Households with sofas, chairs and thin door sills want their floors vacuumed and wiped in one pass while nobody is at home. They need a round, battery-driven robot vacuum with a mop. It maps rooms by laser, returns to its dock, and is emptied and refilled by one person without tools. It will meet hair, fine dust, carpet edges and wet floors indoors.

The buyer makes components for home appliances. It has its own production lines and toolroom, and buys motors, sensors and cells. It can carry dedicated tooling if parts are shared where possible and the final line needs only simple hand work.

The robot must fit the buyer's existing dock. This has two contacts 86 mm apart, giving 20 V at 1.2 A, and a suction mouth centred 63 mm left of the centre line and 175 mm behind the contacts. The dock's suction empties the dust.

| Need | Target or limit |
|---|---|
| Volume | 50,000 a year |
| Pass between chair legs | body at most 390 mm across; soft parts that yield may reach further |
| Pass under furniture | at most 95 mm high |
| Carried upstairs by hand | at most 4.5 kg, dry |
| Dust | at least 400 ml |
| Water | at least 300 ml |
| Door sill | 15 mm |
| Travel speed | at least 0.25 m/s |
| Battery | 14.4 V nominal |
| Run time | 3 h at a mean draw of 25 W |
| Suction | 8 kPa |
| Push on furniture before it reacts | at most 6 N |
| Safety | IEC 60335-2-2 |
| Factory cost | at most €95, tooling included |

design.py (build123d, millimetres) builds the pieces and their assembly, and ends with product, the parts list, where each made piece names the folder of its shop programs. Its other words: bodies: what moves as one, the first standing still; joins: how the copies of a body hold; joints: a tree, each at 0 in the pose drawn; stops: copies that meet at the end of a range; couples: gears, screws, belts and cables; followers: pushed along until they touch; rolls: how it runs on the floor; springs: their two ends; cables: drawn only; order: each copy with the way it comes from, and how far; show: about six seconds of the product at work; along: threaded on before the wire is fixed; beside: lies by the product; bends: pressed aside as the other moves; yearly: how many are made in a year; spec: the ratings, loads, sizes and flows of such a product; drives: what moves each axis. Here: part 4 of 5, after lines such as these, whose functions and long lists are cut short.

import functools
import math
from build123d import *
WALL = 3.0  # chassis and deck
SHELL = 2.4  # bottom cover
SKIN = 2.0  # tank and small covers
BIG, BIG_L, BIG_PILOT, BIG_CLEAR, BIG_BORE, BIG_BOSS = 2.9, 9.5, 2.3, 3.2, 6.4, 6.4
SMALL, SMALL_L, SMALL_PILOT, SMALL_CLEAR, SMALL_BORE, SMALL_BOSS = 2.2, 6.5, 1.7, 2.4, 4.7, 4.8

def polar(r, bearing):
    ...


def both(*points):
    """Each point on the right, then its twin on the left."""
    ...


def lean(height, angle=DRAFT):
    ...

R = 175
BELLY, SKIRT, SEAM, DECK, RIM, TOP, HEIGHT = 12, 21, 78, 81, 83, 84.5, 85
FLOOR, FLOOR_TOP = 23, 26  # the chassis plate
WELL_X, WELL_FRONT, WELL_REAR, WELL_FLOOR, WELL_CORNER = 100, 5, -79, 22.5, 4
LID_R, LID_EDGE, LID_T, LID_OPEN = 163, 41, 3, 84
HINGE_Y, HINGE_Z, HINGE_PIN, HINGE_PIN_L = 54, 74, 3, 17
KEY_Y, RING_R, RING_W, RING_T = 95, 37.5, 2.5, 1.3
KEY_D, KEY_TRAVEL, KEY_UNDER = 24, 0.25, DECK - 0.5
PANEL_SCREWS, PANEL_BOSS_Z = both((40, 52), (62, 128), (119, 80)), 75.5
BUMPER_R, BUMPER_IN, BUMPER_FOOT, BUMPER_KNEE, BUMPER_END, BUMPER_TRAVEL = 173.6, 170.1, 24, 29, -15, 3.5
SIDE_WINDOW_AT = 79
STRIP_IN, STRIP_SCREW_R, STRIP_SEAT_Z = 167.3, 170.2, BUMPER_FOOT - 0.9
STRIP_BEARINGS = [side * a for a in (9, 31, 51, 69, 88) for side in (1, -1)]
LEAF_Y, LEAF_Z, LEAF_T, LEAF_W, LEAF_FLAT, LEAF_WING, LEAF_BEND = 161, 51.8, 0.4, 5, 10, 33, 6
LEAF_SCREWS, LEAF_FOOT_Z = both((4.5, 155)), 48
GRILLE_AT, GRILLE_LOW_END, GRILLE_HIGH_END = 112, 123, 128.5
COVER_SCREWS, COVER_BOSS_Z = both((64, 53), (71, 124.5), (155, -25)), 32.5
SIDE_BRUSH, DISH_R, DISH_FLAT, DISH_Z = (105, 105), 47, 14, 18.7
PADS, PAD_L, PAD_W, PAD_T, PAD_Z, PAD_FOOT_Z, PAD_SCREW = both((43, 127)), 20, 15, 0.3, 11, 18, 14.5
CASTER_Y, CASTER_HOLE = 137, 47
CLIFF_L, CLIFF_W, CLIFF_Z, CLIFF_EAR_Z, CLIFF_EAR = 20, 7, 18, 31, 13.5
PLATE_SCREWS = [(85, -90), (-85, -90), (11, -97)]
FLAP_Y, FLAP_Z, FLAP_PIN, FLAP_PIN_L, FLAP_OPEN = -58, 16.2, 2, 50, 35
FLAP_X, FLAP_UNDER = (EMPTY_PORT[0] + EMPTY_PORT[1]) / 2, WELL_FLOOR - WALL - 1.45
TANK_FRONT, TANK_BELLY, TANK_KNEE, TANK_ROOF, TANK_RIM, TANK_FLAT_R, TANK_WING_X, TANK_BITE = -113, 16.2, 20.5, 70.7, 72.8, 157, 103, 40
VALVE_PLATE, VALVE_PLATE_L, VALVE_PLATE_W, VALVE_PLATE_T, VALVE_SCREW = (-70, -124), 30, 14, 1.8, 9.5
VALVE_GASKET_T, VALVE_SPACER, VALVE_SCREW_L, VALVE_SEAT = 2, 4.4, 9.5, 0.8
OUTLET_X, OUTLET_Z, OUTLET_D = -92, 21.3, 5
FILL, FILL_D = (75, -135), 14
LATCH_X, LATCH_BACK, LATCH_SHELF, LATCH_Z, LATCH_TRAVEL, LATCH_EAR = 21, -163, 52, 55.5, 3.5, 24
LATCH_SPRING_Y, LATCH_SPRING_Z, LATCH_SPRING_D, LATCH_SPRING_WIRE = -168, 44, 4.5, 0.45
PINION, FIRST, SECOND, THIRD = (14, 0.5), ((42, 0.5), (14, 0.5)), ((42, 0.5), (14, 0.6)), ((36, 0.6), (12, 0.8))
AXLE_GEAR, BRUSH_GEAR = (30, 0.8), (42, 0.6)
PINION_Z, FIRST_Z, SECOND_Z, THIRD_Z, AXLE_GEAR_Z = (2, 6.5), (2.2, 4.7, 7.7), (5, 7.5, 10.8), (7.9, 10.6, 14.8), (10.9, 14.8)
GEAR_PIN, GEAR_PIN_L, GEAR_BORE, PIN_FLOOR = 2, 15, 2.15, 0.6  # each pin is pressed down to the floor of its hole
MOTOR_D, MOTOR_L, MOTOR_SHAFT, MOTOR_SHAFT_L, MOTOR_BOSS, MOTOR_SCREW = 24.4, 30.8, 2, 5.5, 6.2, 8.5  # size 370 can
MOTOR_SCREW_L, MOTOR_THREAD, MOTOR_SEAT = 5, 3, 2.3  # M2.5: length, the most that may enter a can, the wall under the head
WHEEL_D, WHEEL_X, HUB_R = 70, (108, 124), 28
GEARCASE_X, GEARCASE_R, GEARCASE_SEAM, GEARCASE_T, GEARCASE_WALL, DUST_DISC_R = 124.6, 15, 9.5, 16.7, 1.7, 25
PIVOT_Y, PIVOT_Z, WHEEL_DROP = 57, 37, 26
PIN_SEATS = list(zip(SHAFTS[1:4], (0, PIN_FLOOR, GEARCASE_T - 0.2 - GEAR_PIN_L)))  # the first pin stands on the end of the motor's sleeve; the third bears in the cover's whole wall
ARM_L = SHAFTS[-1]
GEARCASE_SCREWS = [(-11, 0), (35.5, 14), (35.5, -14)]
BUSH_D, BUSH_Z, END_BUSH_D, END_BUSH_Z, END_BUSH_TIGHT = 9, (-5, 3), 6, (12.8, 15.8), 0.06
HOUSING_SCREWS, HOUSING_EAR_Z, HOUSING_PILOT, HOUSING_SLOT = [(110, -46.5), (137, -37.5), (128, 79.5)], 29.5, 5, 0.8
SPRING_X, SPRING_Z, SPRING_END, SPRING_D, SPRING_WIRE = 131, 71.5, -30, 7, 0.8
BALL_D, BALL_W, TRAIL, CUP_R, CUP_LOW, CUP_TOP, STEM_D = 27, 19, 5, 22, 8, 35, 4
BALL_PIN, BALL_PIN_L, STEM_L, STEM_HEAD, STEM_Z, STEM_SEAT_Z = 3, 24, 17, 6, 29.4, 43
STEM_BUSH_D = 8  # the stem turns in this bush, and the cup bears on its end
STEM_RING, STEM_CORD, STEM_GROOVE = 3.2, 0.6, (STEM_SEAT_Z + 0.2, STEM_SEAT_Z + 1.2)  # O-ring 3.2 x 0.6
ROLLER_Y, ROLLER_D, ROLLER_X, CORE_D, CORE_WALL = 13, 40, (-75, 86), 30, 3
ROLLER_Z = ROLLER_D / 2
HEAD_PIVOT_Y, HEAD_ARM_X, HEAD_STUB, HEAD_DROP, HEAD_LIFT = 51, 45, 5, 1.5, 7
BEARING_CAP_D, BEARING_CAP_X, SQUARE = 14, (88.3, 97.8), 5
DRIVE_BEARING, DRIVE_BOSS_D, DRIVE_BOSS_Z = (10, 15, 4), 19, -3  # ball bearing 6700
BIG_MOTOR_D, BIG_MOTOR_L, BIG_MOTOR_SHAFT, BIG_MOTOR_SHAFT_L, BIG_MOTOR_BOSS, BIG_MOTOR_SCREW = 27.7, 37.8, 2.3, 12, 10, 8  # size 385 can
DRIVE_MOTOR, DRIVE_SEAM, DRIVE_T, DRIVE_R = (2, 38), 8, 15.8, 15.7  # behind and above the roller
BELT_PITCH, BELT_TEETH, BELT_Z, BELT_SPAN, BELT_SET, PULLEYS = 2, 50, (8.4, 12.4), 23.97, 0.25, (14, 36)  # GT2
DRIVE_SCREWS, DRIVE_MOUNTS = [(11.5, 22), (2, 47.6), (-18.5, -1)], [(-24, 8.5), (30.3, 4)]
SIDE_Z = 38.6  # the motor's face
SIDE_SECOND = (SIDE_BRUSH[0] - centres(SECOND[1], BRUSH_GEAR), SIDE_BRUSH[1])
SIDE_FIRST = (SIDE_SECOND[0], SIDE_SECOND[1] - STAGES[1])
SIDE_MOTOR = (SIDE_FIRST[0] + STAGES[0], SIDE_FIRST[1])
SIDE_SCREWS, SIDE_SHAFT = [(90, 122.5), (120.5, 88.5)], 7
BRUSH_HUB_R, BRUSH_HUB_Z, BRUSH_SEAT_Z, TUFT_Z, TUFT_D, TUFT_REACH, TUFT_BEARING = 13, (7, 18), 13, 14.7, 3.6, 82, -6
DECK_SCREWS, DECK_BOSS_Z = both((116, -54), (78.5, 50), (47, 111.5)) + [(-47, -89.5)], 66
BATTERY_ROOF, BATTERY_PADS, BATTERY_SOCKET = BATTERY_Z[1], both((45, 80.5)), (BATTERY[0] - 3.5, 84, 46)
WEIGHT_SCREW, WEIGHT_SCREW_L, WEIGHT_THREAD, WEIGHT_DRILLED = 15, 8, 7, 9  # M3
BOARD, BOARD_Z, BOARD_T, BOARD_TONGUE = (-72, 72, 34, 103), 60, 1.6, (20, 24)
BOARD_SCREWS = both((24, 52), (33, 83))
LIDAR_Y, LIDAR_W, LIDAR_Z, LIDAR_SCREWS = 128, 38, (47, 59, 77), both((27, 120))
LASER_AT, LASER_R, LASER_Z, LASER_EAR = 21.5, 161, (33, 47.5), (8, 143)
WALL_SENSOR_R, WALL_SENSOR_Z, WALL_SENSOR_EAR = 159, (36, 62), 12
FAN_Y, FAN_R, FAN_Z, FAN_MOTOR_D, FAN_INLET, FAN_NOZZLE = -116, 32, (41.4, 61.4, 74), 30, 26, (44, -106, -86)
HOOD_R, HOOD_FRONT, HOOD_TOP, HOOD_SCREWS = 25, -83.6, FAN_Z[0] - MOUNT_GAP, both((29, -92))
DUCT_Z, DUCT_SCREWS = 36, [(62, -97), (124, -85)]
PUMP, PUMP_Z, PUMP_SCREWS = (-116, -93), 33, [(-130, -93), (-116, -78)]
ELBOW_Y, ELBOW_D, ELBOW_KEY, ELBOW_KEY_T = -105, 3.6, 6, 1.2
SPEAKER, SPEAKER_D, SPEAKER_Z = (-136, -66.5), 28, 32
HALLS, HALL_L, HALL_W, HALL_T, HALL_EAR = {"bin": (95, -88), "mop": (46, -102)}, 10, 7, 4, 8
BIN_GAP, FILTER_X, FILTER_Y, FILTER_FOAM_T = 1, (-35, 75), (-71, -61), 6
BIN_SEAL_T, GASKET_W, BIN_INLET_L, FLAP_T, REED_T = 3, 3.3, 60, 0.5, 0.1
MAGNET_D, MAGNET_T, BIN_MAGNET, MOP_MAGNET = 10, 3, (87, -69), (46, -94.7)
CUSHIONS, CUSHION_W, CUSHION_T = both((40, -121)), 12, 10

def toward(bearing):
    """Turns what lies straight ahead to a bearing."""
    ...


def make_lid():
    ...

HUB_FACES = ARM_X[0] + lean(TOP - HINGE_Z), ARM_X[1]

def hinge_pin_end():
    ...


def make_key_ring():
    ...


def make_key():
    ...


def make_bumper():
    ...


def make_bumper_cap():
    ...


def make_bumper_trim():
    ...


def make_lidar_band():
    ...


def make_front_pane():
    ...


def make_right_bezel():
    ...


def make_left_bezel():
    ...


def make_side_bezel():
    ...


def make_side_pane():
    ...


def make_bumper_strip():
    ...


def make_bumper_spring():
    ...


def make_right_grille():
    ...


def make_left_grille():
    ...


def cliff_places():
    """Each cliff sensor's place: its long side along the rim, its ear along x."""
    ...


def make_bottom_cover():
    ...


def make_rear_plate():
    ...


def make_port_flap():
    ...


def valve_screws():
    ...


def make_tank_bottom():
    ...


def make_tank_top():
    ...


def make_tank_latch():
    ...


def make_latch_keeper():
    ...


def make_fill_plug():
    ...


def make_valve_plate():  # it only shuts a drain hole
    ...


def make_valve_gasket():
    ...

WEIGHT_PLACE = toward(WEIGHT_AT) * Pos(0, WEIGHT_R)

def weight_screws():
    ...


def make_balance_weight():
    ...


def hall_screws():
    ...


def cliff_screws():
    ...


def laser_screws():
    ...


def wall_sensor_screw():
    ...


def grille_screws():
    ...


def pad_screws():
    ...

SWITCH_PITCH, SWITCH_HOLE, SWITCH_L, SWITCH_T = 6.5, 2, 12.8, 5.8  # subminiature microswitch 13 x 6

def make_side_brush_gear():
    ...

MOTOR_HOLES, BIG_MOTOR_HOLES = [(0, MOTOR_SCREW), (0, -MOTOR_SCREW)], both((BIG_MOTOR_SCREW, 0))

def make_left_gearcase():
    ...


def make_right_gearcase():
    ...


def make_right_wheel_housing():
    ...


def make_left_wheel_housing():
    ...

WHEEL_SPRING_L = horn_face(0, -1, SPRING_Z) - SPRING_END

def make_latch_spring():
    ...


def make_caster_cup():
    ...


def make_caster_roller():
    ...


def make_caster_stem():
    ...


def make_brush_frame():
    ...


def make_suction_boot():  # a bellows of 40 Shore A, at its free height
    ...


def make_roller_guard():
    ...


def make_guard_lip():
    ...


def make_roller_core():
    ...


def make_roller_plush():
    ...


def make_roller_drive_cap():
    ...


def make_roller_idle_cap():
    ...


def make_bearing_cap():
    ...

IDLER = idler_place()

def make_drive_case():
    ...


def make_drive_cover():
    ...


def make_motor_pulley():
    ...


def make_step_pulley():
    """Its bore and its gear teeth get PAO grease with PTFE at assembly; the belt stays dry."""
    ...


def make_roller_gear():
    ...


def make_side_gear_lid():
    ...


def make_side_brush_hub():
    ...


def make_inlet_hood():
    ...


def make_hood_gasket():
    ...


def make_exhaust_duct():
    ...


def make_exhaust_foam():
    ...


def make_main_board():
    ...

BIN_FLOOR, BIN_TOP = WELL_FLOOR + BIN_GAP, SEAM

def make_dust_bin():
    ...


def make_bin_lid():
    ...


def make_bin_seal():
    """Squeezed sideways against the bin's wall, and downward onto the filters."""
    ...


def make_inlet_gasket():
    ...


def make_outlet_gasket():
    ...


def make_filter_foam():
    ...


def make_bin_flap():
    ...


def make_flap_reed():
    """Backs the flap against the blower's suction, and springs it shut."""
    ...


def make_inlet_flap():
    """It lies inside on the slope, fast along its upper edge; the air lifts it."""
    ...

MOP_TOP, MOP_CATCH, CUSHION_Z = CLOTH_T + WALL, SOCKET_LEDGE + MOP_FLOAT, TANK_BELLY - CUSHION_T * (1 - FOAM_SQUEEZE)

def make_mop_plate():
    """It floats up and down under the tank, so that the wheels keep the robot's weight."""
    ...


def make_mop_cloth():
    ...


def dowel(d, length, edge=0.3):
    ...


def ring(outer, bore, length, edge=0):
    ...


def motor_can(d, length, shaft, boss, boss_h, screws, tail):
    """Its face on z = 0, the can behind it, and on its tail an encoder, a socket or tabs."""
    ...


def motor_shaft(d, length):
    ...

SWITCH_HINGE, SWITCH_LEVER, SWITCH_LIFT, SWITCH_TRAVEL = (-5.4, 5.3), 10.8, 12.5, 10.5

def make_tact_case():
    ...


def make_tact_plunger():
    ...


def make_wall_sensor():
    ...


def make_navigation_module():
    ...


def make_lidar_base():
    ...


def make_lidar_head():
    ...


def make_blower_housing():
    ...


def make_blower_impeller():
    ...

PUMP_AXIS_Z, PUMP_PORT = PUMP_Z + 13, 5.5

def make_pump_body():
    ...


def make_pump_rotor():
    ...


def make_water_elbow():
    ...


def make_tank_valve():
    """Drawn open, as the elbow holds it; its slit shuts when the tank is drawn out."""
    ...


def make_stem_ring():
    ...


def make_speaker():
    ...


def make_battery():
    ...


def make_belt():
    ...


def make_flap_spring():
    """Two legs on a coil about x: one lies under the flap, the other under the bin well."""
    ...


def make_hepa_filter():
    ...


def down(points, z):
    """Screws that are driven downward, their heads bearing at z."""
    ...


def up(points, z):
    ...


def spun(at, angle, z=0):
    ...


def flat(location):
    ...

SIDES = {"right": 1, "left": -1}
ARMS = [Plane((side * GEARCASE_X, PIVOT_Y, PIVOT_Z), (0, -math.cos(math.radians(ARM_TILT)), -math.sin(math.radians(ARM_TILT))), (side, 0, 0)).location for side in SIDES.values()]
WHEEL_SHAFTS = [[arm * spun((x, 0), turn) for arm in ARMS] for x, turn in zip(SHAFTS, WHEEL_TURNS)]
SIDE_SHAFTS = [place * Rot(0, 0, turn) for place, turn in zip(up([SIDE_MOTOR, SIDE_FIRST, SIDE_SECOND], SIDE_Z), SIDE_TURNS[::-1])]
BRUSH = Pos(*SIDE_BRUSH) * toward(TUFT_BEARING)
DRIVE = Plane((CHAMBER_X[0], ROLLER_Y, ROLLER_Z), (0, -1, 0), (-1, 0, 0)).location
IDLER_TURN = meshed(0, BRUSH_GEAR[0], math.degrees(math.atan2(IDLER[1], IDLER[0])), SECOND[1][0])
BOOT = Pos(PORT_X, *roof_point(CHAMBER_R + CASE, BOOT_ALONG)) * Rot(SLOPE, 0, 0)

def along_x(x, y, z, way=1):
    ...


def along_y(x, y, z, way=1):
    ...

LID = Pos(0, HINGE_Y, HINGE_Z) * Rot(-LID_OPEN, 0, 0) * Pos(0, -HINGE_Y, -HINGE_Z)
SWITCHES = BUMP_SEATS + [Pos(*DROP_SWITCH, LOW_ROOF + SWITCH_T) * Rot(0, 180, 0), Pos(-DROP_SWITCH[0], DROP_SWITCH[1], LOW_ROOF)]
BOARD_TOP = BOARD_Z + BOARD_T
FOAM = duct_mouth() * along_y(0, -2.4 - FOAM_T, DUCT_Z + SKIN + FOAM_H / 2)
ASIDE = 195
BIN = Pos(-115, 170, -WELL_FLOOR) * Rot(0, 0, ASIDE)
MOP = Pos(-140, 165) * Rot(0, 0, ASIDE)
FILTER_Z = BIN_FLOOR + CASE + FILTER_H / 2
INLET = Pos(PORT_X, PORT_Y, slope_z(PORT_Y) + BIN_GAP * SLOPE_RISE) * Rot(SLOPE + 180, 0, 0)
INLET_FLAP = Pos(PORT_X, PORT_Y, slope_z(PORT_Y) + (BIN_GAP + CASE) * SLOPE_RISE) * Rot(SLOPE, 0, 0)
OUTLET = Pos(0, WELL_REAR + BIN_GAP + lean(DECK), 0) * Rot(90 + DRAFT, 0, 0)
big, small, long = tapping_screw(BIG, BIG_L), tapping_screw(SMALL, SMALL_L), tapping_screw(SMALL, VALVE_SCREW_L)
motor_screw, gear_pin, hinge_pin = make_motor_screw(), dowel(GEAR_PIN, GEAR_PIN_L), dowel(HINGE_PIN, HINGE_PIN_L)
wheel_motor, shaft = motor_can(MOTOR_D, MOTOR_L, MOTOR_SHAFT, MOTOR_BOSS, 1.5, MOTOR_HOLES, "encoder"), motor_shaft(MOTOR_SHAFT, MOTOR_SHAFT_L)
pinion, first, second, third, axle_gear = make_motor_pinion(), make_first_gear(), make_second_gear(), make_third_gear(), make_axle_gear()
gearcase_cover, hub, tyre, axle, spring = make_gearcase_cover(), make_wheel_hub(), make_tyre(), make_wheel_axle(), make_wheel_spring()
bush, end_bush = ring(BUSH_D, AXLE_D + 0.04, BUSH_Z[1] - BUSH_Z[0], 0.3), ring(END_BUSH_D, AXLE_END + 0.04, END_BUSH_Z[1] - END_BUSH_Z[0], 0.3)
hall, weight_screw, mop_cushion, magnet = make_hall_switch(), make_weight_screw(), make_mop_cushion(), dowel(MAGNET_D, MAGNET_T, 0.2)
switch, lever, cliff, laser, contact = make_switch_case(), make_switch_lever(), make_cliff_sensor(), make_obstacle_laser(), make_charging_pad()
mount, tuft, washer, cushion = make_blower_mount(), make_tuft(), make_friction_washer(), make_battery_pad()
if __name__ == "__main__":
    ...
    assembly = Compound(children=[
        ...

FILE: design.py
        Pos(0, KEY_Y, HEIGHT - RING_T) * make_key_ring(),  # Key ring-1
        Pos(0, KEY_Y) * make_key(),  # Key-1
        LID * make_lid(),  # Lid-1
        *[along_x(side * hinge_pin_end(), HINGE_Y, HINGE_Z, side) * hinge_pin for side in SIDES.values()],  # Hinge pin
        *[along_x(side * x, HINGE_Y, HINGE_Z, side * way) * washer for side in SIDES.values() for x, way in zip(HUB_FACES, (-1, 1))],  # Friction washer
        toward(GRILLE_AT) * make_right_grille(),  # Right grille-1
        toward(-GRILLE_AT) * make_left_grille(),  # Left grille-1
        *[at * small for at in down(grille_screws(), FLOOR_TOP + SKIN)],  # Grille screw
        Location() * make_bottom_cover(),  # Bottom cover-1
        *[at * big for at in up(COVER_SCREWS, FLOOR - SKIN)],  # Cover screw
        Location() * make_rear_plate(),  # Rear plate-1
        *[at * small for at in up(PLATE_SCREWS, FLOOR - SKIN)],  # Plate screw
        Location() * make_port_flap(),  # Port flap-1
        along_x(FLAP_X - FLAP_PIN_L / 2, FLAP_Y, FLAP_Z) * dowel(FLAP_PIN, FLAP_PIN_L),  # Flap pin-1
        Pos(FLAP_X, FLAP_Y, FLAP_Z) * make_flap_spring(),  # Flap spring-1
        *[at * contact for at in down(PADS, PAD_Z)],  # Charging pad
        *[at * small for at in up(pad_screws(), PAD_FOOT_Z - PAD_T)],  # Pad screw

        Location() * make_bumper(),  # Bumper-1
        Location() * make_bumper_cap(),  # Bumper cap-1
        Location() * make_bumper_trim(),  # Bumper trim-1
        Location() * make_lidar_band(),  # Lidar band-1
        Location() * make_front_pane(),  # Front pane-1
        Location() * make_right_bezel(),  # Right bezel-1
        Location() * make_left_bezel(),  # Left bezel-1
        toward(90) * make_side_bezel(),  # Side bezel-1
        toward(90) * make_side_pane(),  # Side pane-1
        Location() * make_bumper_strip(),  # Bumper strip-1
        *[at * small for at in up([polar(STRIP_SCREW_R, a) for a in STRIP_BEARINGS], STRIP_SEAT_Z)],  # Strip screw
        Location() * make_bumper_spring(),  # Bumper spring-1
        *[at * small for at in down(LEAF_SCREWS, LEAF_FOOT_Z + LEAF_T)],  # Spring screw
        *[at * switch for at in SWITCHES],  # Microswitch
        *[at * spun(SWITCH_HINGE, SWITCH_LIFT) * lever for at in SWITCHES],  # Switch lever

        ARMS[0] * make_right_gearcase(),  # Right gearcase-1
        ARMS[1] * make_left_gearcase(),  # Left gearcase-1
        *[arm * gearcase_cover for arm in ARMS],  # Gearcase cover
        *[arm * at * small for arm in ARMS for at in down(GEARCASE_SCREWS, GEARCASE_SEAM + 1.5)],  # Gearcase screw
        *[arm * wheel_motor for arm in ARMS],  # Wheel motor
        *[at * shaft for at in WHEEL_SHAFTS[0]],  # Wheel motor shaft
        *[arm * at * motor_screw for arm in [*ARMS, *up([SIDE_MOTOR], SIDE_Z)] for at in down(MOTOR_HOLES, MOTOR_SEAT)],  # Motor screw
        *[at * pinion for at in [*WHEEL_SHAFTS[0], SIDE_SHAFTS[0]]],  # Motor pinion
        *[at * first for at in [*WHEEL_SHAFTS[1], SIDE_SHAFTS[1]]],  # First gear
        *[at * second for at in [*WHEEL_SHAFTS[2], SIDE_SHAFTS[2]]],  # Second gear
        *[at * third for at in WHEEL_SHAFTS[3]],  # Third gear
        *[at * axle_gear for at in WHEEL_SHAFTS[4]],  # Axle gear
        *[arm * Pos(x, 0, z) * gear_pin for arm in ARMS for x, z in PIN_SEATS],  # Gear pin
        *[arm * Pos(ARM_L, 0, BUSH_Z[0]) * bush for arm in ARMS],  # Axle bush
        *[arm * Pos(ARM_L, 0, END_BUSH_Z[0]) * end_bush for arm in ARMS],  # End bush
        *[at * axle for at in WHEEL_SHAFTS[4]],  # Wheel axle
        *[arm * Pos(ARM_L, 0) * hub for arm in ARMS],  # Wheel hub
        *[arm * Pos(ARM_L, 0) * tyre for arm in ARMS],  # Tyre
        Location() * make_right_wheel_housing(),  # Right wheel housing-1
        Location() * make_left_wheel_housing(),  # Left wheel housing-1
        *[at * big for at in down(both(*HOUSING_SCREWS), HOUSING_EAR_Z)],  # Housing screw
        *[along_y(side * SPRING_X, SPRING_END, SPRING_Z) * spring for side in SIDES.values()],  # Wheel spring

        Pos(0, CASTER_Y) * make_caster_cup(),  # Caster cup-1
        along_x(0, CASTER_Y - TRAIL, BALL_D / 2) * make_caster_roller(),  # Caster roller-1
        along_x(-BALL_PIN_L / 2, CASTER_Y - TRAIL, BALL_D / 2) * dowel(BALL_PIN, BALL_PIN_L),  # Caster pin-1
        Pos(0, CASTER_Y, STEM_Z) * make_caster_stem(),  # Caster stem-1
        Pos(0, CASTER_Y, STEM_GROOVE[0] + STEM_CORD / 2) * make_stem_ring(),  # Stem ring-1
        Pos(0, CASTER_Y, CUP_TOP) * ring(STEM_BUSH_D, STEM_D + 0.04, STEM_SEAT_Z - CUP_TOP, 0.3),  # Stem bush-1

        Location() * make_brush_frame(),  # Brush frame-1
        BOOT * make_suction_boot(),  # Suction boot-1
        Location() * make_roller_guard(),  # Roller guard-1
        Location() * make_guard_lip(),  # Guard lip-1
        along_x(ROLLER_X[0], ROLLER_Y, ROLLER_Z) * make_roller_core(),  # Roller core-1
        along_x(ROLLER_X[0], ROLLER_Y, ROLLER_Z) * make_roller_plush(),  # Roller plush-1
        along_x(ROLLER_X[0], ROLLER_Y, ROLLER_Z) * make_roller_drive_cap(),  # Roller drive cap-1
        along_x(ROLLER_X[1], ROLLER_Y, ROLLER_Z, -1) * make_roller_idle_cap(),  # Roller idle cap-1
        along_x(BEARING_CAP_X[0] + 1.5, ROLLER_Y, ROLLER_Z) * ring(5.6, 4, 4),  # Bearing inner ring-1
        along_x(BEARING_CAP_X[0] + 1.5, ROLLER_Y, ROLLER_Z) * ring(9, 5.7, 4),  # Bearing outer ring-1
        along_x(BEARING_CAP_X[0], ROLLER_Y, ROLLER_Z) * make_bearing_cap(),  # Bearing cap-1
        DRIVE * make_drive_case(),  # Drive case-1
        DRIVE * make_drive_cover(),  # Drive cover-1
        *[DRIVE * at * small for at in down(DRIVE_MOUNTS, SKIN) + down(DRIVE_SCREWS, DRIVE_SEAM + 1.5)],  # Drive screw
        DRIVE * Pos(*DRIVE_MOTOR) * motor_can(BIG_MOTOR_D, BIG_MOTOR_L, BIG_MOTOR_SHAFT, BIG_MOTOR_BOSS, 2, BIG_MOTOR_HOLES, "socket"),  # Roller motor-1
        DRIVE * Pos(*DRIVE_MOTOR) * motor_shaft(BIG_MOTOR_SHAFT, BIG_MOTOR_SHAFT_L),  # Roller motor shaft-1
        *[DRIVE * Pos(*DRIVE_MOTOR) * at * motor_screw for at in down(BIG_MOTOR_HOLES, MOTOR_SEAT)],  # Motor screw
        DRIVE * Pos(*DRIVE_MOTOR) * make_motor_pulley(),  # Motor pulley-1
        DRIVE * spun(IDLER, IDLER_TURN) * make_step_pulley(),  # Step pulley-1
        DRIVE * Pos(*IDLER, PIN_FLOOR) * gear_pin,  # Gear pin-7
        DRIVE * make_belt(),  # Belt-1
        DRIVE * make_roller_gear(),  # Roller gear-1
        DRIVE * Pos(0, 0, SKIN - DRIVE_BEARING[2]) * ring(12.4, DRIVE_BEARING[0], DRIVE_BEARING[2]),  # Drive bearing inner ring-1
        DRIVE * Pos(0, 0, SKIN - DRIVE_BEARING[2]) * ring(DRIVE_BEARING[1], 12.5, DRIVE_BEARING[2]),  # Drive bearing outer ring-1

        Location() * make_side_gear_lid(),  # Side gear lid-1
        *[at * small for at in down(SIDE_SCREWS, FLOOR_TOP + SKIN)],  # Side lid screw
        up([SIDE_MOTOR], SIDE_Z)[0] * motor_can(MOTOR_D, MOTOR_L, MOTOR_SHAFT, MOTOR_BOSS, 1.5, MOTOR_HOLES, "tabs"),  # Side motor-1
        SIDE_SHAFTS[0] * shaft,  # Side motor shaft-1
        *[at * gear_pin for at in down([SIDE_FIRST, SIDE_SECOND], FLOOR + PIN_FLOOR)],  # Gear pin
        BRUSH * make_side_brush_gear(),  # Side brush gear-1
        BRUSH * make_side_brush_hub(),  # Side brush hub-1
        *[BRUSH * toward(120 * k) * tuft for k in range(3)],  # Bristle tuft
        up([SIDE_BRUSH], BRUSH_SEAT_Z - SKIN)[0] * small,  # Brush screw-1

        Location() * make_inlet_hood(),  # Inlet hood-1
        *[at * small for at in down(HOOD_SCREWS, FLOOR_TOP + SKIN)],  # Hood screw
        along_y(0, HOOD_FRONT, 0) * make_hood_gasket(),  # Hood gasket-1
        *[Pos(0, FAN_Y, z) * mount for z in (HOOD_TOP, FAN_Z[1])],  # Blower mount
        Pos(0, FAN_Y) * make_blower_housing(),  # Blower-1
        Pos(0, FAN_Y) * make_blower_impeller(),  # Impeller-1
        Location() * make_exhaust_duct(),  # Exhaust duct-1
        *[at * small for at in down(DUCT_SCREWS, DUCT_Z + SKIN)],  # Duct screw
        FOAM * make_exhaust_foam(),  # Exhaust foam-1

        Location() * make_tank_bottom(),  # Tank bottom-1
        Location() * make_tank_top(),  # Tank top-1
        Location() * make_tank_latch(),  # Tank latch-1
        Pos(0, LATCH_SPRING_Y, LATCH_SPRING_Z) * make_latch_spring(),  # Latch spring-1
        Pos(0, 0, TANK_ROOF) * make_latch_keeper(),  # Latch keeper-1
        Pos(*FILL, TANK_ROOF) * make_fill_plug(),  # Fill plug-1
        Pos(*VALVE_PLATE, TANK_BELLY) * make_valve_plate(),  # Valve plate-1
        Pos(*VALVE_PLATE, TANK_BELLY + VALVE_PLATE_T) * make_valve_gasket(),  # Valve gasket-1
        *[at * long for at in up(valve_screws(), TANK_BELLY + VALVE_SEAT)],  # Valve screw
        along_y(OUTLET_X, TANK_FRONT - lean(OUTLET_Z - BELLY), OUTLET_Z, -1) * make_tank_valve(),  # Tank valve-1
        Pos(OUTLET_X, ELBOW_Y) * make_water_elbow(),  # Water elbow-1
        Pos(*PUMP) * make_pump_body(),  # Pump-1
        Pos(*PUMP) * make_pump_rotor(),  # Pump rotor-1
        *[at * small for at in down(PUMP_SCREWS, PUMP_Z + 1.5)],  # Pump screw

        Location() * make_battery(),  # Battery-1
        *[at * cushion for at in down(BATTERY_PADS, BELLY + SHELL)],  # Battery pad
        WEIGHT_PLACE * Pos(0, 0, FLOOR_TOP) * make_balance_weight(),  # Balance weight-1
        *[at * weight_screw for at in up(weight_screws(), FLOOR)],  # Weight screw
        Pos(0, 0, BOARD_Z) * make_main_board(),  # Main board-1
        *[at * small for at in down(BOARD_SCREWS, BOARD_TOP)],  # Board screw
        Pos(0, 0, BOARD_TOP) * make_navigation_module(),  # Navigation module-1
        Pos(0, KEY_Y, BOARD_TOP) * make_tact_case(),  # Key switch-1
        Pos(0, KEY_Y, BOARD_TOP) * make_tact_plunger(),  # Key plunger-1
        Pos(0, LIDAR_Y) * make_lidar_base(),  # Lidar-1
        Pos(0, LIDAR_Y) * make_lidar_head(),  # Lidar head-1
        *[at * small for at in down(LIDAR_SCREWS, LIDAR_Z[0] + 1.5)],  # Lidar screw
        *[toward(side * LASER_AT) * laser for side in SIDES.values()],  # Obstacle laser
        toward(SIDE_WINDOW_AT) * make_wall_sensor(),  # Wall sensor-1
        *[at * cliff for at in cliff_places()],  # Cliff sensor
        *[at * hall for at in down(HALLS.values(), FLOOR_TOP)],  # Hall switch
        *[at * small for at in down(cliff_screws(), CLIFF_EAR_Z + 1.5) + down(laser_screws(), LASER_Z[0] + 1.5) + down([wall_sensor_screw()], WALL_SENSOR_Z[0] + 1.5)],  # Sensor screw
        *[at * small for at in down(hall_screws(), FLOOR_TOP + 1.5)],  # Sensor screw
        Pos(*SPEAKER, SPEAKER_Z) * make_speaker(),  # Speaker-1

        BIN * make_dust_bin(),  # Dust bin-1
        BIN * make_bin_lid(),  # Bin lid-1
        BIN * Pos(0, 0, BIN_TOP - BIN_SEAL_T) * make_bin_seal(),  # Bin seal-1
        BIN * INLET * make_inlet_gasket(),  # Inlet gasket-1
        BIN * OUTLET * make_outlet_gasket(),  # Outlet gasket-1
        BIN * INLET_FLAP * make_inlet_flap(),  # Inlet flap-1
        BIN * Pos(0, 0, BIN_FLOOR - FLAP_T) * make_bin_flap(),  # Bin flap-1

        BIN * Pos(0, 0, BIN_FLOOR - FLAP_T - REED_T) * make_flap_reed(),  # Flap reed-1
        BIN * Pos(*BIN_MAGNET, BIN_FLOOR) * magnet,  # Magnet-1
        BIN * along_y(sum(FILTER_X) / 2, FILTER_Y[0], FILTER_Z) * make_hepa_filter(),  # Fine filter-1
        BIN * along_y(sum(FILTER_X) / 2, FILTER_Y[1], FILTER_Z) * make_filter_foam(),  # Filter foam-1
        MOP * make_mop_plate(),  # Mop plate-1
        MOP * make_mop_cloth(),  # Mop cloth-1
        *[MOP * at * mop_cushion for at in down(CUSHIONS, CUSHION_Z)],  # Mop cushion
        MOP * Pos(*MOP_MAGNET, MOP_TOP - 1) * magnet,  # Magnet-2
    ])


# The product

X, Y, Z = [1, 0, 0], [0, 1, 0], [0, 0, 1]
BLACK, DARK, GREY, GLOSS, SMOKE = "#232325 plastic", "#3c3c3f plastic", "#58585b plastic", "#141416 plastic", "#707073 plastic"
SILVER, NATURAL = "#c9cacc paint", "#ecebe4 plastic"


def copies(name, *numbers):
    return [f"{name}-{k}" for k in numbers]


def every(name, count):
    return copies(name, *range(1, count + 1))


def made(material, finish, *names, **more):
    return {name: {"folder": name.lower().replace(" ", "_"), "material": material, "finish": finish, **more} for name in names}


def unit(bought, **parts):
    """The parts of one bought unit: material, finish and grams of each."""
    return {name.replace("_", " "): {"bought": bought, "material": material, "finish": finish, "grams": grams} for name, (material, finish, grams) in parts.items()}


def motor(name, bought, grams, screws):
    parts = unit(bought, **{name: ("steel", "zinc steel", grams), f"{name} shaft": ("steel", "steel", 0.4)})
    parts[name]["threads"] = [{"male": False, "d": 2.5, "pitch": 0.45, "from": [x, y, 0], "to": [x, y, -MOTOR_THREAD]} for x, y in screws]
    return parts


def hinge(name, on, at, axis, **more):
    return {"name": name, "type": "hinge", "on": on, "moves": name, "at": list(at), "axis": list(axis), **more}


def slide(name, on, at, axis, travel, **more):
    return {"name": name, "type": "slide", "on": on, "moves": name, "at": list(at), "axis": list(axis), "range": [0, travel], **more}


def mesh(follows, drive, driven, driver, between):
    return {"follows": follows, "drive": drive, "ratio": -driver[0] / driven[0], "between": between}


def put(names, way=None, travel=40, **more):
    step = {"put": [names] if isinstance(names, str) else names, **more}
    return {**step, "from": list(way), "travel": travel} if way else step


def group(name, *steps):
    return {"group": name, "steps": list(steps)}


def radial(bearing):
    return [*polar(1, bearing), 0]


ABOVE, BELOW, AHEAD, BEHIND, RIGHT, LEFT = (0, 0, 1), (0, 0, -1), (0, 1, 0), (0, -1, 0), (1, 0, 0), (-1, 0, 0)

pieces = {
    **made("ABS", BLACK, "Key", "Inlet hood", "Exhaust duct", "Brush frame", "Roller guard", "Wheel hub", "Port flap", "Tank latch", "Roller core", "Bearing cap"),
    **made("PC-ABS", BLACK, "Chassis", "Deck", "Bumper cap"),
    **made("PA6-GF30", BLACK, "Right wheel housing", "Left wheel housing", "Side gear lid", "Drive case", "Drive cover"),
    **made("PA6-GF30", DARK, "Right gearcase", "Left gearcase", "Gearcase cover"),
    **made("ABS", DARK, "Bottom cover", "Rear plate", "Bumper strip", "Mop plate"),
    **made("ABS", GREY, "Right grille", "Left grille"),
    **made("PC", GREY, "Front panel"),
    **made("PC", DARK, "Lid"),
    **made("PC-ABS", DARK, "Bumper"),
    **made("ABS", SILVER, "Bumper trim", "Key ring", "Right bezel", "Left bezel", "Side bezel"),
    **made("PC", "#2e2e31 plastic", "Lidar band", "Front pane", "Side pane"),
    **made("ABS", SMOKE, "Tank bottom", "Tank top", "Latch keeper", "Valve plate"),
    **made("PC", "clear", "Dust bin", "Bin lid"),
    **made("PP", DARK, "Side brush hub"),
    **made("acetal (POM)", NATURAL, "First gear", "Side brush gear", "Roller gear", "Motor pulley"),
    **made("PA6", NATURAL, "Motor pinion", "Step pulley"),
    **made("sintered steel", "steel", "Second gear", "Third gear", "Axle gear"),
    **made("PA6", GLOSS, "Caster cup", "Roller drive cap", "Roller idle cap"),
    **made("acetal (POM)", GLOSS, "Caster roller"),
    **made("TPE", "black rubber", "Tyre"),
    **made("rubber NBR", "black rubber", "Suction boot", "Guard lip", "Bin flap", "Inlet flap", "Friction washer"),
    **made("silicone", "grey rubber", "Fill plug", "Valve gasket"),
    **made("foam", "black foam", "Hood gasket", "Blower mount", "Exhaust foam", "Filter foam", "Bin seal", "Inlet gasket", "Outlet gasket", "Battery pad", "Mop cushion"),
    **made("fabric", "#c6c6c0 felt", "Roller plush"),
    **made("felt", "#8d9096 felt", "Mop cloth"),
    **made("cold-heading steel C10C", "zinc steel", "Wheel axle", "Caster stem"),
    **made("spring steel", "steel", "Wheel spring"),
    **made("stainless steel 304", "stainless steel", "Latch spring"),
    **made("stainless spring steel 301", "stainless steel", "Bumper spring", "Flap reed", flexible=True),
    **made("mild steel S235", "zinc steel", "Balance weight", threads=[{"male": False, "d": 3, "pitch": 0.5, "from": [x, y, 0], "to": [x, y, WEIGHT_THREAD]} for x, y in both((WEIGHT_SCREW, 0))]),
    **made("brass C260", "nickel", "Charging pad"),
    **made("FR4", "green", "Main board"),
    **{name: {"bought": f"TAPPING {BIG}x{BIG_L}", "finish": "blackened steel"} for name in ("Deck screw", "Cover screw", "Housing screw")},
    **{f"{name} screw": {"bought": f"TAPPING {SMALL}x{SMALL_L}"} for name in ("Panel", "Grille", "Plate", "Pad", "Spring", "Gearcase", "Drive", "Side lid", "Brush", "Hood",
                                                                             "Duct", "Pump", "Board", "Lidar", "Sensor", "Strip")},
    "Valve screw": {"bought": f"TAPPING {SMALL}x{VALVE_SCREW_L}", "material": "stainless steel 304", "finish": "stainless steel"},
    "Motor screw": {"bought": f"ISO7045 M2.5x{MOTOR_SCREW_L}"},
    "Weight screw": {"bought": f"ISO7045 M3x{WEIGHT_SCREW_L}"},
    "Magnet": {"bought": f"MAGNET {MAGNET_D}x{MAGNET_T}"},
    "Stem ring": {"bought": f"ORING {STEM_RING}x{STEM_CORD}"},
    **{f"{name} pin": {"bought": f"knurled dowel pin {d} x {length}, hardened stainless steel", "material": "stainless steel 420", "finish": "stainless steel"}
       for name, d, length in (("Gear", GEAR_PIN, GEAR_PIN_L), ("Hinge", HINGE_PIN, HINGE_PIN_L), ("Flap", FLAP_PIN, FLAP_PIN_L), ("Caster", BALL_PIN, BALL_PIN_L))},
    "Bearing inner ring": {"bought": "BEARING 684"},
    "Bearing outer ring": {"bought": "BEARING 684"},
    **unit("sealed ball bearing 6700-2RS, 10 x 15 x 4", Drive_bearing_inner_ring=("bearing steel 100Cr6", "steel", 0.8), Drive_bearing_outer_ring=("bearing steel 100Cr6", "steel", 1.1)),
    **motor("Wheel motor", "brushed DC motor 370 with knurled shaft and Hall encoder, 12 V 3 W, 6000 rpm", 58, MOTOR_HOLES),
    **motor("Side motor", "brushed DC motor 370 with knurled shaft, 12 V 2 W, 6000 rpm", 51, MOTOR_HOLES),
    **motor("Roller motor", "brushed DC motor 385 with knurled shaft and socket, 12 V 7 W, 9500 rpm", 75.2, BIG_MOTOR_HOLES),
    **unit("brushless suction motor with driver and impeller, 14.4 V 65 W, 8000 Pa", Blower=("PBT-GF30", NATURAL, 170), Impeller=("PBT-GF30", BLACK, 25)),
    **unit("time-of-flight lidar with coaxial motor, 5 V 1 W, 12 m", Lidar=("PC", BLACK, 30), Lidar_head=("PC", GLOSS, 15)),
    **unit("peristaltic pump with gear motor, 5 V 0.5 W", Pump=("PP", NATURAL, 32), Pump_rotor=("acetal (POM)", NATURAL, 2)),
    **unit("subminiature microswitch with lever, 13 x 6, 3 A", Microswitch=("pbt", "black plastic", 0.5), Switch_lever=("stainless steel 301", "stainless steel", 0.1)),
    **unit("SMD key switch, 6 mm square, 5 high, 1.6 N", Key_switch=("PA6", "black plastic", 0.2), Key_plunger=("PA6", "black plastic", 0.05)),
    **unit("lithium-ion battery pack 4S2P 18650, 14.4 V 6000 mAh, with protection board and thermistor", Battery=("lithium-ion cells", "#2468c8 plastic", 410)),
    **unit("quad-core navigation module with Wi-Fi, speaker amplifier and heat sink, 5 V 2 W", Navigation_module=("aluminium", "aluminium", 27)),
    **unit("line laser obstacle sensor with dock receiver, 5 V 0.3 W", Obstacle_laser=("PC", BLACK, 12)),
    **unit("infrared wall distance sensor, 3.3 V", Wall_sensor=("PC", BLACK, 6)),
    **unit("infrared cliff sensor, 3.3 V", Cliff_sensor=("PC", GLOSS, 3)),
    **unit("Hall switch sensor module, 3.3 V, 2 mT", Hall_switch=("PC", BLACK, 1)),
    **unit("voice speaker 28 mm, 8 ohm, 1 W", Speaker=("steel", "zinc steel", 6)),
    **unit("sintered bronze bush 5 x 9 x 8", Axle_bush=("sintered bronze", "bronze", 2.4)),
    **unit("sintered bronze bush 3 x 6 x 3", End_bush=("sintered bronze", "bronze", 0.4)),
    **unit("sintered bronze bush 4 x 8 x 8", Stem_bush=("sintered bronze", "bronze", 2)),  # filled with PAO oil, which PC-ABS bears
    **unit("elbow hose connector for 2.5 mm hose", Water_elbow=("ABS", NATURAL, 0.2)),
    **unit("silicone slit valve for a 5 mm hole", Tank_valve=("silicone", "grey rubber", 0.1)),
    **unit("pleated H13 filter element 110 x 51 x 10, with foam edge seal", Fine_filter=("paper", "white", 16)),
    "Belt": {"bought": f"timing belt round-tooth {BELT_PITCH} mm, 4 wide, endless, {BELT_PITCH * BELT_TEETH} long, {BELT_TEETH} teeth", "material": "rubber", "finish": "black rubber", "grams": 0.5, "flexible": True},
    "Bristle tuft": {"bought": "nylon bristle tuft, 0.15 mm filaments", "material": "PA6", "finish": "black plastic", "grams": 0.6, "flexible": True},
    "Flap spring": {"bought": "torsion spring 0.4 x 3.2", "material": "stainless steel 301", "finish": "stainless steel", "grams": 0.2, "flexible": True},
}

bodies = {
    "frame": ["Chassis-1"],
    "lid": ["Lid-1", *every("Friction washer", 4)],
    "key": ["Key-1", "Key plunger-1"],
    "bumper": ["Bumper-1", "Bumper cap-1", "Bumper trim-1", "Lidar band-1", "Front pane-1", "Right bezel-1", "Left bezel-1", "Side bezel-1", "Side pane-1", "Bumper strip-1",
               *every("Strip screw", len(STRIP_BEARINGS))],
    "caster swivel": ["Caster cup-1", "Caster pin-1", "Caster stem-1", "Stem ring-1"],
    "caster roller": ["Caster roller-1"],
    "brush head": ["Brush frame-1", "Suction boot-1", "Roller guard-1", "Guard lip-1", "Bearing outer ring-1", "Bearing cap-1", "Drive case-1", "Drive cover-1", *every("Drive screw", 5),
                   "Roller motor-1", *copies("Motor screw", 7, 8), "Gear pin-7", "Belt-1", "Drive bearing outer ring-1"],
    "roller": ["Roller core-1", "Roller plush-1", "Roller drive cap-1", "Roller idle cap-1", "Bearing inner ring-1", "Roller gear-1", "Drive bearing inner ring-1"],
    "step pulley": ["Step pulley-1"],
    "roller rotor": ["Roller motor shaft-1", "Motor pulley-1"],
    "side brush": ["Side brush gear-1", "Side brush hub-1", *every("Bristle tuft", 3), "Brush screw-1"],
    "side second": ["Second gear-3"],
    "side first": ["First gear-3"],
    "side rotor": ["Side motor shaft-1", "Motor pinion-3"],
    "fan": ["Impeller-1"],
    "lidar": ["Lidar head-1"],
    "pump": ["Pump rotor-1"],
    "port flap": ["Port flap-1"],
    "tank": ["Tank bottom-1", "Tank top-1", "Latch spring-1", "Latch keeper-1", "Fill plug-1", "Valve plate-1", "Valve gasket-1", *every("Valve screw", 2), "Tank valve-1"],
    "tank latch": ["Tank latch-1"],
}

joins = [
    ["Key ring-1", "Front panel-1", "glue"], *[[pin, "Front panel-1", "press"] for pin in every("Hinge pin", 2)], *[[washer, "Lid-1", "glue"] for washer in every("Friction washer", 4)],
    ["Bumper cap-1", "Bumper-1", "weld"], ["Bumper trim-1", "Bumper cap-1", "glue"], ["Lidar band-1", "Bumper-1", "glue"], ["Front pane-1", "Bumper-1", "glue"],
    ["Right bezel-1", "Front pane-1", "glue"], ["Left bezel-1", "Front pane-1", "glue"], ["Side bezel-1", "Bumper-1", "glue"], ["Side pane-1", "Side bezel-1", "glue"],
    ["Flap pin-1", "Rear plate-1", "press"], ["Caster pin-1", "Caster cup-1", "press"], ["Caster stem-1", "Caster cup-1", "press"], ["Stem bush-1", "Chassis-1", "press"],
    ["Suction boot-1", "Brush frame-1", "glue"], ["Roller guard-1", "Brush frame-1", "snap"], ["Guard lip-1", "Roller guard-1", "glue"],
    ["Roller plush-1", "Roller core-1", "glue"], ["Roller drive cap-1", "Roller core-1", "glue"], ["Roller idle cap-1", "Roller core-1", "glue"],
    ["Bearing inner ring-1", "Roller idle cap-1", "press"], ["Bearing outer ring-1", "Bearing cap-1", "press"],
    ["Gear pin-7", "Drive case-1", "press"], ["Motor pulley-1", "Roller motor shaft-1", "press"],
    ["Drive bearing inner ring-1", "Roller gear-1", "press"], ["Drive bearing outer ring-1", "Drive case-1", "press"],
    ["Gear pin-8", "Chassis-1", "press"], ["Gear pin-9", "Chassis-1", "press"], ["Motor pinion-3", "Side motor shaft-1", "press"],
    *[[tuft, "Side brush hub-1", "overmould"] for tuft in every("Bristle tuft", 3)],
    ["Hood gasket-1", "Inlet hood-1", "glue"], ["Exhaust foam-1", "Exhaust duct-1", "glue"], ["Blower mount-1", "Blower-1", "glue"], ["Blower mount-2", "Blower-1", "glue"],
    ["Tank top-1", "Tank bottom-1", "weld"], ["Latch keeper-1", "Tank top-1", "weld"], ["Fill plug-1", "Tank top-1", "press"], ["Tank valve-1", "Tank bottom-1", "press"],
    ["Water elbow-1", "Chassis-1", "glue"], ["Speaker-1", "Chassis-1", "glue"], ["Key switch-1", "Main board-1", "solder"], ["Navigation module-1", "Main board-1", "solder"],
    *[[cushion, "Bottom cover-1", "glue"] for cushion in every("Battery pad", 2)],
    ["Bin seal-1", "Bin lid-1", "glue"], ["Bin lid-1", "Dust bin-1", "snap"], ["Inlet gasket-1", "Dust bin-1", "glue"], ["Outlet gasket-1", "Dust bin-1", "glue"],
    ["Fine filter-1", "Dust bin-1", "rests"], ["Filter foam-1", "Dust bin-1", "rests"], ["Magnet-1", "Dust bin-1", "glue"],
    ["Bin flap-1", "Dust bin-1", "glue"], ["Inlet flap-1", "Dust bin-1", "glue"],  # each only along one edge, so that suction opens it
    ["Flap reed-1", "Bin flap-1", "glue"], ["Magnet-2", "Mop plate-1", "glue"], *[[cushion, "Mop plate-1", "glue"] for cushion in every("Mop cushion", 2)],
    ["Mop cloth-1", "Mop plate-1", "glue"],  # it is held by hook-and-loop tape and peels off for washing
]

joints = [
    hinge("lid", "frame", (0, HINGE_Y, HINGE_Z), X, range=[0, LID_OPEN], holds_by=["Friction washer-1", "Front panel-1"]),
    slide("key", "frame", (0, KEY_Y, DECK), BELOW, KEY_TRAVEL, holds_by=["Key switch-1", "Key plunger-1"]),
    slide("bumper", "frame", (0, R, SKIRT), BEHIND, BUMPER_TRAVEL),  # it also floats 2 to either side, and skews, in the windows of its tabs
    hinge("caster swivel", "frame", (0, CASTER_Y, CUP_TOP), Z),  # it also pulls off downward for cleaning
    hinge("caster roller", "caster swivel", (0, CASTER_Y - TRAIL, BALL_D / 2), X),
    hinge("brush head", "frame", (0, HEAD_PIVOT_Y, ROLLER_Z), LEFT, range=[-HEAD_DROP, HEAD_LIFT], holds_by="load", lifted=True),  # it floats on its roller, and drops when the robot is lifted
    hinge("roller", "brush head", (0, ROLLER_Y, ROLLER_Z), X),
    hinge("step pulley", "brush head", flat(DRIVE * Pos(*IDLER, DRIVE_SEAM)), X),
    hinge("roller rotor", "brush head", flat(DRIVE * Pos(*DRIVE_MOTOR)), X),
    hinge("side brush", "frame", (*SIDE_BRUSH, FLOOR), Z),
    hinge("side second", "frame", (*SIDE_SECOND, SIDE_Z - SECOND_Z[1]), Z),
    hinge("side first", "frame", (*SIDE_FIRST, SIDE_Z - FIRST_Z[1]), Z),
    hinge("side rotor", "frame", (*SIDE_MOTOR, SIDE_Z), Z),
    hinge("fan", "frame", (0, FAN_Y, FAN_Z[1]), Z),
    hinge("lidar", "frame", (0, LIDAR_Y, LIDAR_Z[1]), Z),
    hinge("pump", "frame", (*PUMP, PUMP_AXIS_Z), X),
    hinge("port flap", "frame", (FLAP_X, FLAP_Y, FLAP_Z), LEFT, range=[0, FLAP_OPEN], holds_by="load"),  # the dock's suction opens it against its spring
    slide("tank", "frame", (0, TANK_FRONT, TANK_BELLY), BEHIND, 70, comes_out=True, after={"tank latch": LATCH_TRAVEL}),
    slide("tank latch", "tank", (0, LATCH_BACK, LATCH_Z), BELOW, LATCH_TRAVEL),
]

stops = [
    {"joint": "lid", "at": 0, "between": ["Lid-1", "Front panel-1"]},
    {"joint": "bumper", "at": 0, "between": ["Bumper strip-1", "Chassis-1"]},
    {"joint": "bumper", "at": BUMPER_TRAVEL, "between": ["Bumper strip-1", "Chassis-1"]},
    {"joint": "brush head", "at": -HEAD_DROP, "between": ["Brush frame-1", "Bottom cover-1"]},
    {"joint": "brush head", "at": HEAD_LIFT, "between": ["Brush frame-1", "Chassis-1"]},
    {"joint": "tank latch", "at": 0, "between": ["Tank latch-1", "Latch keeper-1"]},
    {"joint": "tank latch", "at": LATCH_TRAVEL, "between": ["Tank latch-1", "Tank top-1"]},
]

couples = [
    mesh("step pulley", "roller", SECOND[1], BRUSH_GEAR, ["Step pulley-1", "Roller gear-1"]),
    {"follows": "roller rotor", "drive": "step pulley", "between": ["Motor pulley-1", "Step pulley-1"], "belt": "Belt-1"},
    mesh("side second", "side brush", SECOND[1], BRUSH_GEAR, ["Second gear-3", "Side brush gear-1"]),
    mesh("side first", "side second", FIRST[1], SECOND[0], ["First gear-3", "Second gear-3"]),
    mesh("side rotor", "side first", PINION, FIRST[0], ["Motor pinion-3", "First gear-3"]),
]

drives = [  # peaks are at the currents at which the drivers limit or the controller cuts off
    {"joint": "roller", "by": ["Roller motor-1", "Roller motor shaft-1"], "rated": 0.05, "peak": 0.15, "speed": 6200},
    {"joint": "side brush", "by": ["Side motor-1", "Side motor shaft-1"], "rated": 0.05, "peak": 0.2, "speed": 1200},
    {"joint": "fan", "by": ["Blower-1", "Impeller-1"], "rated": 0.015, "peak": 0.03, "speed": 150000},
    {"joint": "lidar", "by": ["Lidar-1", "Lidar head-1"], "rated": 0.003, "peak": 0.006, "speed": 2160},
    {"joint": "pump", "by": ["Pump-1", "Pump rotor-1"], "rated": 0.02, "peak": 0.06, "speed": 360},
]

springs = [{"copy": "Latch spring-1", "from": ["tank", [0, LATCH_SPRING_Y, LATCH_SPRING_Z]], "to": ["tank latch", [0, LATCH_SPRING_Y, LATCH_Z]]},
           {"copy": "Flap spring-1", "from": ["frame", [FLAP_X + 4.8, FLAP_Y - 6.2, WELL_FLOOR - WALL]], "to": ["port flap", [FLAP_X - 4.8, FLAP_Y + 12, FLAP_UNDER]]}]
followers, wheel_groups = [], []

for k, (name, side) in enumerate(SIDES.items(), 1):
    arm, wheel, outward, inward = f"{name} arm", f"{name} wheel", (side, 0, 0), (-side, 0, 0)
    case, housing = f"{name.title()} gearcase-1", f"{name.title()} wheel housing-1"
    pins, case_screws, motor_screws = copies("Gear pin", 3 * k - 2, 3 * k - 1, 3 * k), copies("Gearcase screw", 3 * k - 2, 3 * k - 1, 3 * k), copies("Motor screw", 2 * k - 1, 2 * k)
    train = [f"{name} rotor", f"{name} first", f"{name} second", f"{name} third", wheel]
    wheels = [f"{piece}-{k}" for piece in ("Motor pinion", "First gear", "Second gear", "Third gear", "Axle gear")]
    bodies |= {body: [copy] for body, copy in zip(train, wheels)}
    bodies[train[0]] += [f"Wheel motor shaft-{k}"]
    bodies[wheel] += [f"Wheel axle-{k}", f"Wheel hub-{k}", f"Tyre-{k}"]
    bodies[arm] = [case, f"Gearcase cover-{k}", f"Wheel motor-{k}", f"Axle bush-{k}", f"End bush-{k}", *pins, *case_screws, *motor_screws]
    joins += [[copy, case, "press"] for copy in [*pins, f"Axle bush-{k}"]] + [[f"End bush-{k}", f"Gearcase cover-{k}", "press"]]
    joins += [[wheels[0], f"Wheel motor shaft-{k}", "press"], [wheels[4], f"Wheel axle-{k}", "press"], [f"Wheel hub-{k}", f"Wheel axle-{k}", "press"], [f"Tyre-{k}", f"Wheel hub-{k}", "overmould"]]
    joints += [hinge(arm, "frame", (side * WHEEL_X[0], PIVOT_Y, PIVOT_Z), X, range=[0, WHEEL_DROP], lifted=True)]
    joints += [hinge(body, arm, flat(places[k - 1]), X) for body, places in zip(train, WHEEL_SHAFTS)]
    stops += [{"joint": arm, "at": end, "between": [case, housing]} for end in (0, WHEEL_DROP)]
    for n, (driver, driven) in reversed(list(enumerate(((PINION, FIRST[0]), (FIRST[1], SECOND[0]), (SECOND[1], THIRD[0]), (THIRD[1], AXLE_GEAR))))):
        couples += [mesh(train[n], train[n + 1], driver, driven, wheels[n:n + 2])]
    drives += [{"joint": wheel, "by": [f"Wheel motor-{k}", f"Wheel motor shaft-{k}"], "rated": 0.2, "peak": 0.8, "speed": 490}]
    springs += [{"copy": f"Wheel spring-{k}", "from": ["frame", [side * SPRING_X, SPRING_END, SPRING_Z]], "to": [arm, [side * SPRING_X, SPRING_END + WHEEL_SPRING_L, SPRING_Z]]}]
    for n, switch_name, seat, presser in ((k, f"{name} bump switch", "Chassis-1", "Bumper-1"), (k + 2, f"{name} drop switch", housing, case)):
        place = SWITCHES[n - 1]
        bodies[switch_name] = [f"Switch lever-{n}"]
        joins += [[f"Microswitch-{n}", seat, "snap"]]
        joints += [hinge(switch_name, "frame", flat(place * Pos(*SWITCH_HINGE, SWITCH_T / 2)), [round(-u) for u in place.z_axis.direction], range=[0, SWITCH_TRAVEL])]
        followers += [{"joint": switch_name, "between": [f"Switch lever-{n}", presser], "toward": -1}]
    wheel_groups += [
        group(f"{name} wheel", put(f"Wheel hub-{k}"), put(f"Tyre-{k}", outward), put(f"Wheel axle-{k}", outward)),
        group(f"{name} cover", put(f"Gearcase cover-{k}"), put(f"End bush-{k}", inward)),
        group(f"{name} module", put(case), put(f"Axle bush-{k}", inward), put([f"Wheel motor-{k}", f"Wheel motor shaft-{k}"], inward), put(motor_screws, outward), put(pins, outward),
              *[put(copy, outward) for copy in wheels], put(f"@{name} wheel", inward), put(f"@{name} cover", outward), put(case_screws, outward)),
    ]

order = [
    *wheel_groups,
    group("caster", put("Caster cup-1"), put("Caster stem-1", BELOW), put("Stem ring-1", ABOVE), put("Caster roller-1", BELOW), put("Caster pin-1", RIGHT)),
    group("side motor", put("Side gear lid-1"), put(["Side motor-1", "Side motor shaft-1"], ABOVE), put(copies("Motor screw", 5, 6), BELOW), put("Motor pinion-3", BELOW)),
    group("roller", put("Roller core-1"), put("Roller plush-1", RIGHT, 170), put("Roller drive cap-1", LEFT), put("Roller idle cap-1", RIGHT),
          put(["Bearing inner ring-1", "Bearing outer ring-1"], RIGHT), put("Bearing cap-1", RIGHT)),
    group("guard", put("Roller guard-1"), put("Guard lip-1", BELOW)),
    group("roller drive", put("Drive case-1"), put(["Roller motor-1", "Roller motor shaft-1"], RIGHT, 60), put(copies("Motor screw", 7, 8), LEFT), put("Gear pin-7", LEFT),
          put(["Drive bearing inner ring-1", "Drive bearing outer ring-1"], LEFT), put("Roller gear-1", LEFT), put("Step pulley-1", LEFT), put("Motor pulley-1", LEFT),
          put("Belt-1", in_place="wound"), put("Drive cover-1", LEFT), put(copies("Drive screw", 3, 4, 5), LEFT)),
    group("brush head", put("Brush frame-1"), put("@roller drive", LEFT, 60), put(copies("Drive screw", 1, 2), LEFT), put("Suction boot-1", ABOVE),
          put("@roller", path=[[4.2, 0, 0], [0, 0, -50]]), put("@guard", BELOW)),
    group("blower", put(["Blower-1", "Impeller-1"]), put("Blower mount-1", BELOW), put("Blower mount-2", ABOVE)),
    group("hood", put("Inlet hood-1"), put("Hood gasket-1", AHEAD)),
    group("board", put("Main board-1"), put(["Key switch-1", "Key plunger-1"], ABOVE), put("Navigation module-1", ABOVE)),
    group("lid", put("Lid-1"), put(copies("Friction washer", 2, 3), RIGHT), put(copies("Friction washer", 1, 4), LEFT)),
    group("panel", put("Front panel-1"), put("Key ring-1", ABOVE), put("@lid", path=[[0, 0, -1], [0, -60, 0]]),
          put("Hinge pin-1", RIGHT), put("Hinge pin-2", LEFT), put("Key-1", BELOW)),
    group("deck", put("Deck-1"), put("@panel", ABOVE), put(every("Panel screw", len(PANEL_SCREWS)), BELOW)),
    group("bumper", put("Bumper-1"), put("Front pane-1", AHEAD), put(["Right bezel-1", "Left bezel-1"], AHEAD), put("Side bezel-1", RIGHT), put("Side pane-1", RIGHT),
          put("Lidar band-1", ABOVE), put("Bumper cap-1", ABOVE), put("Bumper trim-1", ABOVE)),
    group("rear plate", put("Rear plate-1"), put("Flap spring-1", ABOVE), put("Port flap-1", ABOVE), put("Flap pin-1", LEFT, 60)),
    group("side brush", put("Side brush hub-1"), *[put(f"Bristle tuft-{k + 1}", radial(TUFT_BEARING + 120 * k)) for k in range(3)]),  # the hub is moulded round the tufts
    group("bottom cover", put("Bottom cover-1"), put(every("Battery pad", 2), ABOVE)),
    group("bin lid", put("Bin lid-1"), put("Bin seal-1", BELOW)),
    group("tank", put("Tank bottom-1"), put("Tank valve-1", AHEAD), put("Valve gasket-1", BELOW), put("Valve plate-1", BELOW), put(every("Valve screw", 2), BELOW), put("Tank top-1", ABOVE, 60),
          put("Latch spring-1", ABOVE), put("Tank latch-1", ABOVE), put("Latch keeper-1", ABOVE), put("Fill plug-1", ABOVE)),
    put("Chassis-1"), put("Stem bush-1", BELOW),
    put([*every("Cliff sensor", 6), *every("Hall switch", 2)], ABOVE, 70), put(copies("Sensor screw", *range(1, 7), 12, 13), ABOVE),
    put("Balance weight-1", ABOVE, 60), put(every("Weight screw", 2), BELOW),
    put(every("Charging pad", 2), BELOW), put(every("Pad screw", 4), BELOW), put("Water elbow-1", BELOW),
    put("Right grille-1", radial(GRILLE_AT)), put("Left grille-1", radial(-GRILLE_AT)), put(every("Grille screw", 4), ABOVE),
    put(["@right module"], ABOVE, 90), put(["@left module"], ABOVE, 90), put(["Right wheel housing-1", "Left wheel housing-1"], ABOVE, 70), put(every("Housing screw", 6), ABOVE),
    *[put([f"Microswitch-{n}", f"Switch lever-{n}"], ABOVE, 60) for n in range(1, 5)], put(every("Wheel spring", 2), ABOVE),
    put("@caster", BELOW),
    put(copies("Gear pin", 8, 9), ABOVE), put("Side brush gear-1", ABOVE), put("Second gear-3", ABOVE), put("First gear-3", ABOVE), put("@side motor", ABOVE, 60), put(every("Side lid screw", 2), ABOVE),
    put("@hood", ABOVE, 70), put(every("Hood screw", 2), ABOVE), put("Exhaust duct-1", ABOVE, 60), put(every("Duct screw", 2), ABOVE), put("Exhaust foam-1", ABOVE, 60), put("@blower", ABOVE, 60),
    put(["Pump-1", "Pump rotor-1"], ABOVE, 60), put(every("Pump screw", 2), ABOVE), put("Speaker-1", ABOVE, 60),
    put([*every("Obstacle laser", 2), "Wall sensor-1"], ABOVE, 60), put(copies("Sensor screw", *range(7, 12)), ABOVE),
    put(["Lidar-1", "Lidar head-1"], ABOVE), put(every("Lidar screw", 2), ABOVE), put("Bumper spring-1", ABOVE), put(every("Spring screw", 2), ABOVE),
    put("@board", ABOVE), put(every("Board screw", 4), ABOVE),
    put("@tank", BEHIND, 100),  # it can go in at any time, as its latch ducks under the deck
    put("@deck", ABOVE, 70), put(every("Deck screw", len(DECK_SCREWS)), BELOW, 50),
    put("@bumper", AHEAD, 200), put("Bumper strip-1", BELOW), put(every("Strip screw", len(STRIP_BEARINGS)), BELOW),
    put("@brush head", BELOW, 80), put("Battery-1", BELOW, 60),  # each is plugged in below the body, on the loop of its lead
    put("@bottom cover", BELOW), put(every("Cover screw", 6), BELOW),
    put("@rear plate", BELOW), put(every("Plate screw", 3), BELOW), put("@side brush", BELOW), put("Brush screw-1", BELOW),
    put("Dust bin-1", ABOVE), put("Magnet-1", BELOW), put("Bin flap-1", BELOW), put("Flap reed-1", BELOW), put("Inlet flap-1", ABOVE, 60), put("Inlet gasket-1", BELOW), put("Outlet gasket-1", radial(180 - ASIDE)),
    put("Fine filter-1", ABOVE, 60), put("Filter foam-1", ABOVE, 60), put("@bin lid", ABOVE),
    put("Mop cloth-1", ABOVE), put("Mop plate-1", ABOVE), put([*every("Mop cushion", 2), "Magnet-2"], ABOVE),
]

# Supply: BAT, 14.4 V, 6 A at full suction and 10 A at the peak, from the pack through its protection board, a 10 A plug and fuse, and the main switch, a MOSFET.
# The key or the end of a charge turns the switch on, and the controller holds it on; off, the pack gives under 0.1 mA. 5 V 2 A from a step-down converter; 3.3 V 0.5 A from a regulator.
# The dock gives 20 V 1.2 A to the two pads. A charger chip on the pack's side of the switch runs on that alone: precharge, 1.1 A, 16.6 V, end on taper current, thermistor.
# Blower: BAT 4.5 A on a 10 A plug, with its own driver, set by PWM, with a speed signal back. Wheels: an H-bridge each on BAT, which limits at 1 A, and a two-channel encoder on 3.3 V.
# The 12 V motors get BAT pulsed down to 12 V. Roller (2 A), side brush (0.6 A, behind a resettable fuse) and pump (5 V, 0.1 A): a MOSFET, a free-wheeling diode and a shunt each, whose current shows a jam.
# Lidar and lasers: 5 V and a serial line each, to the navigation module, which also drives the speaker. Cliff and wall sensors: 3.3 V and an analogue input each.
# Hall switches: 3.3 V and an input each; the blower runs only with the bin's magnet in place, and the pump only with the mop plate's.
# Each lead is drawn as two cores, or as one to a charging pad, without its plugs; the cores for encoder, thermistor, speed and serial signals run beside them
# Stop: there is no stop button and no brake. The key, the bump, cliff and wheel switches go to the controller, which shorts the wheel motors and turns the rest off.

def run(d, cores, *corners, to="frame", across=Vector(Y)):
    """Cores of diameter d side by side, in straight runs and bends of over three diameters; their last points lie on the body named."""
    points, radius = [Vector(*corner) for corner in corners], (2.75 + len(cores) / 2) * d
    ways = [(b - a).normalized() for a, b in zip(points, points[1:])]
    through = [(points[0], ways[0], across)]
    for corner, before, after in zip(points[1:], ways, ways[1:]):
        angle = before.get_angle(after)
        reach, beyond = radius * math.tan(math.radians(angle) / 2), across.rotate(Axis((0, 0, 0), before.cross(after)), angle)
        through += [(corner - before * reach, before, across), (corner + after * reach, after, beyond)]
        across = beyond
    through += [(points[-1], ways[-1], across)]
    through = [a for a, b in zip(through, through[1:]) if (a[0] - b[0]).length > 1] + through[-1:]
    carriers, listed = ["frame"] * (len(through) - 1) + [to], lambda vector: [round(u, 2) for u in vector]
    return [{"d": d, "finish": finish, "through": [[body, listed(at + side * d * (k - (len(cores) - 1) / 2)), listed(way)] for body, (at, way, side) in zip(carriers, through)]}
            for k, finish in enumerate(cores)]
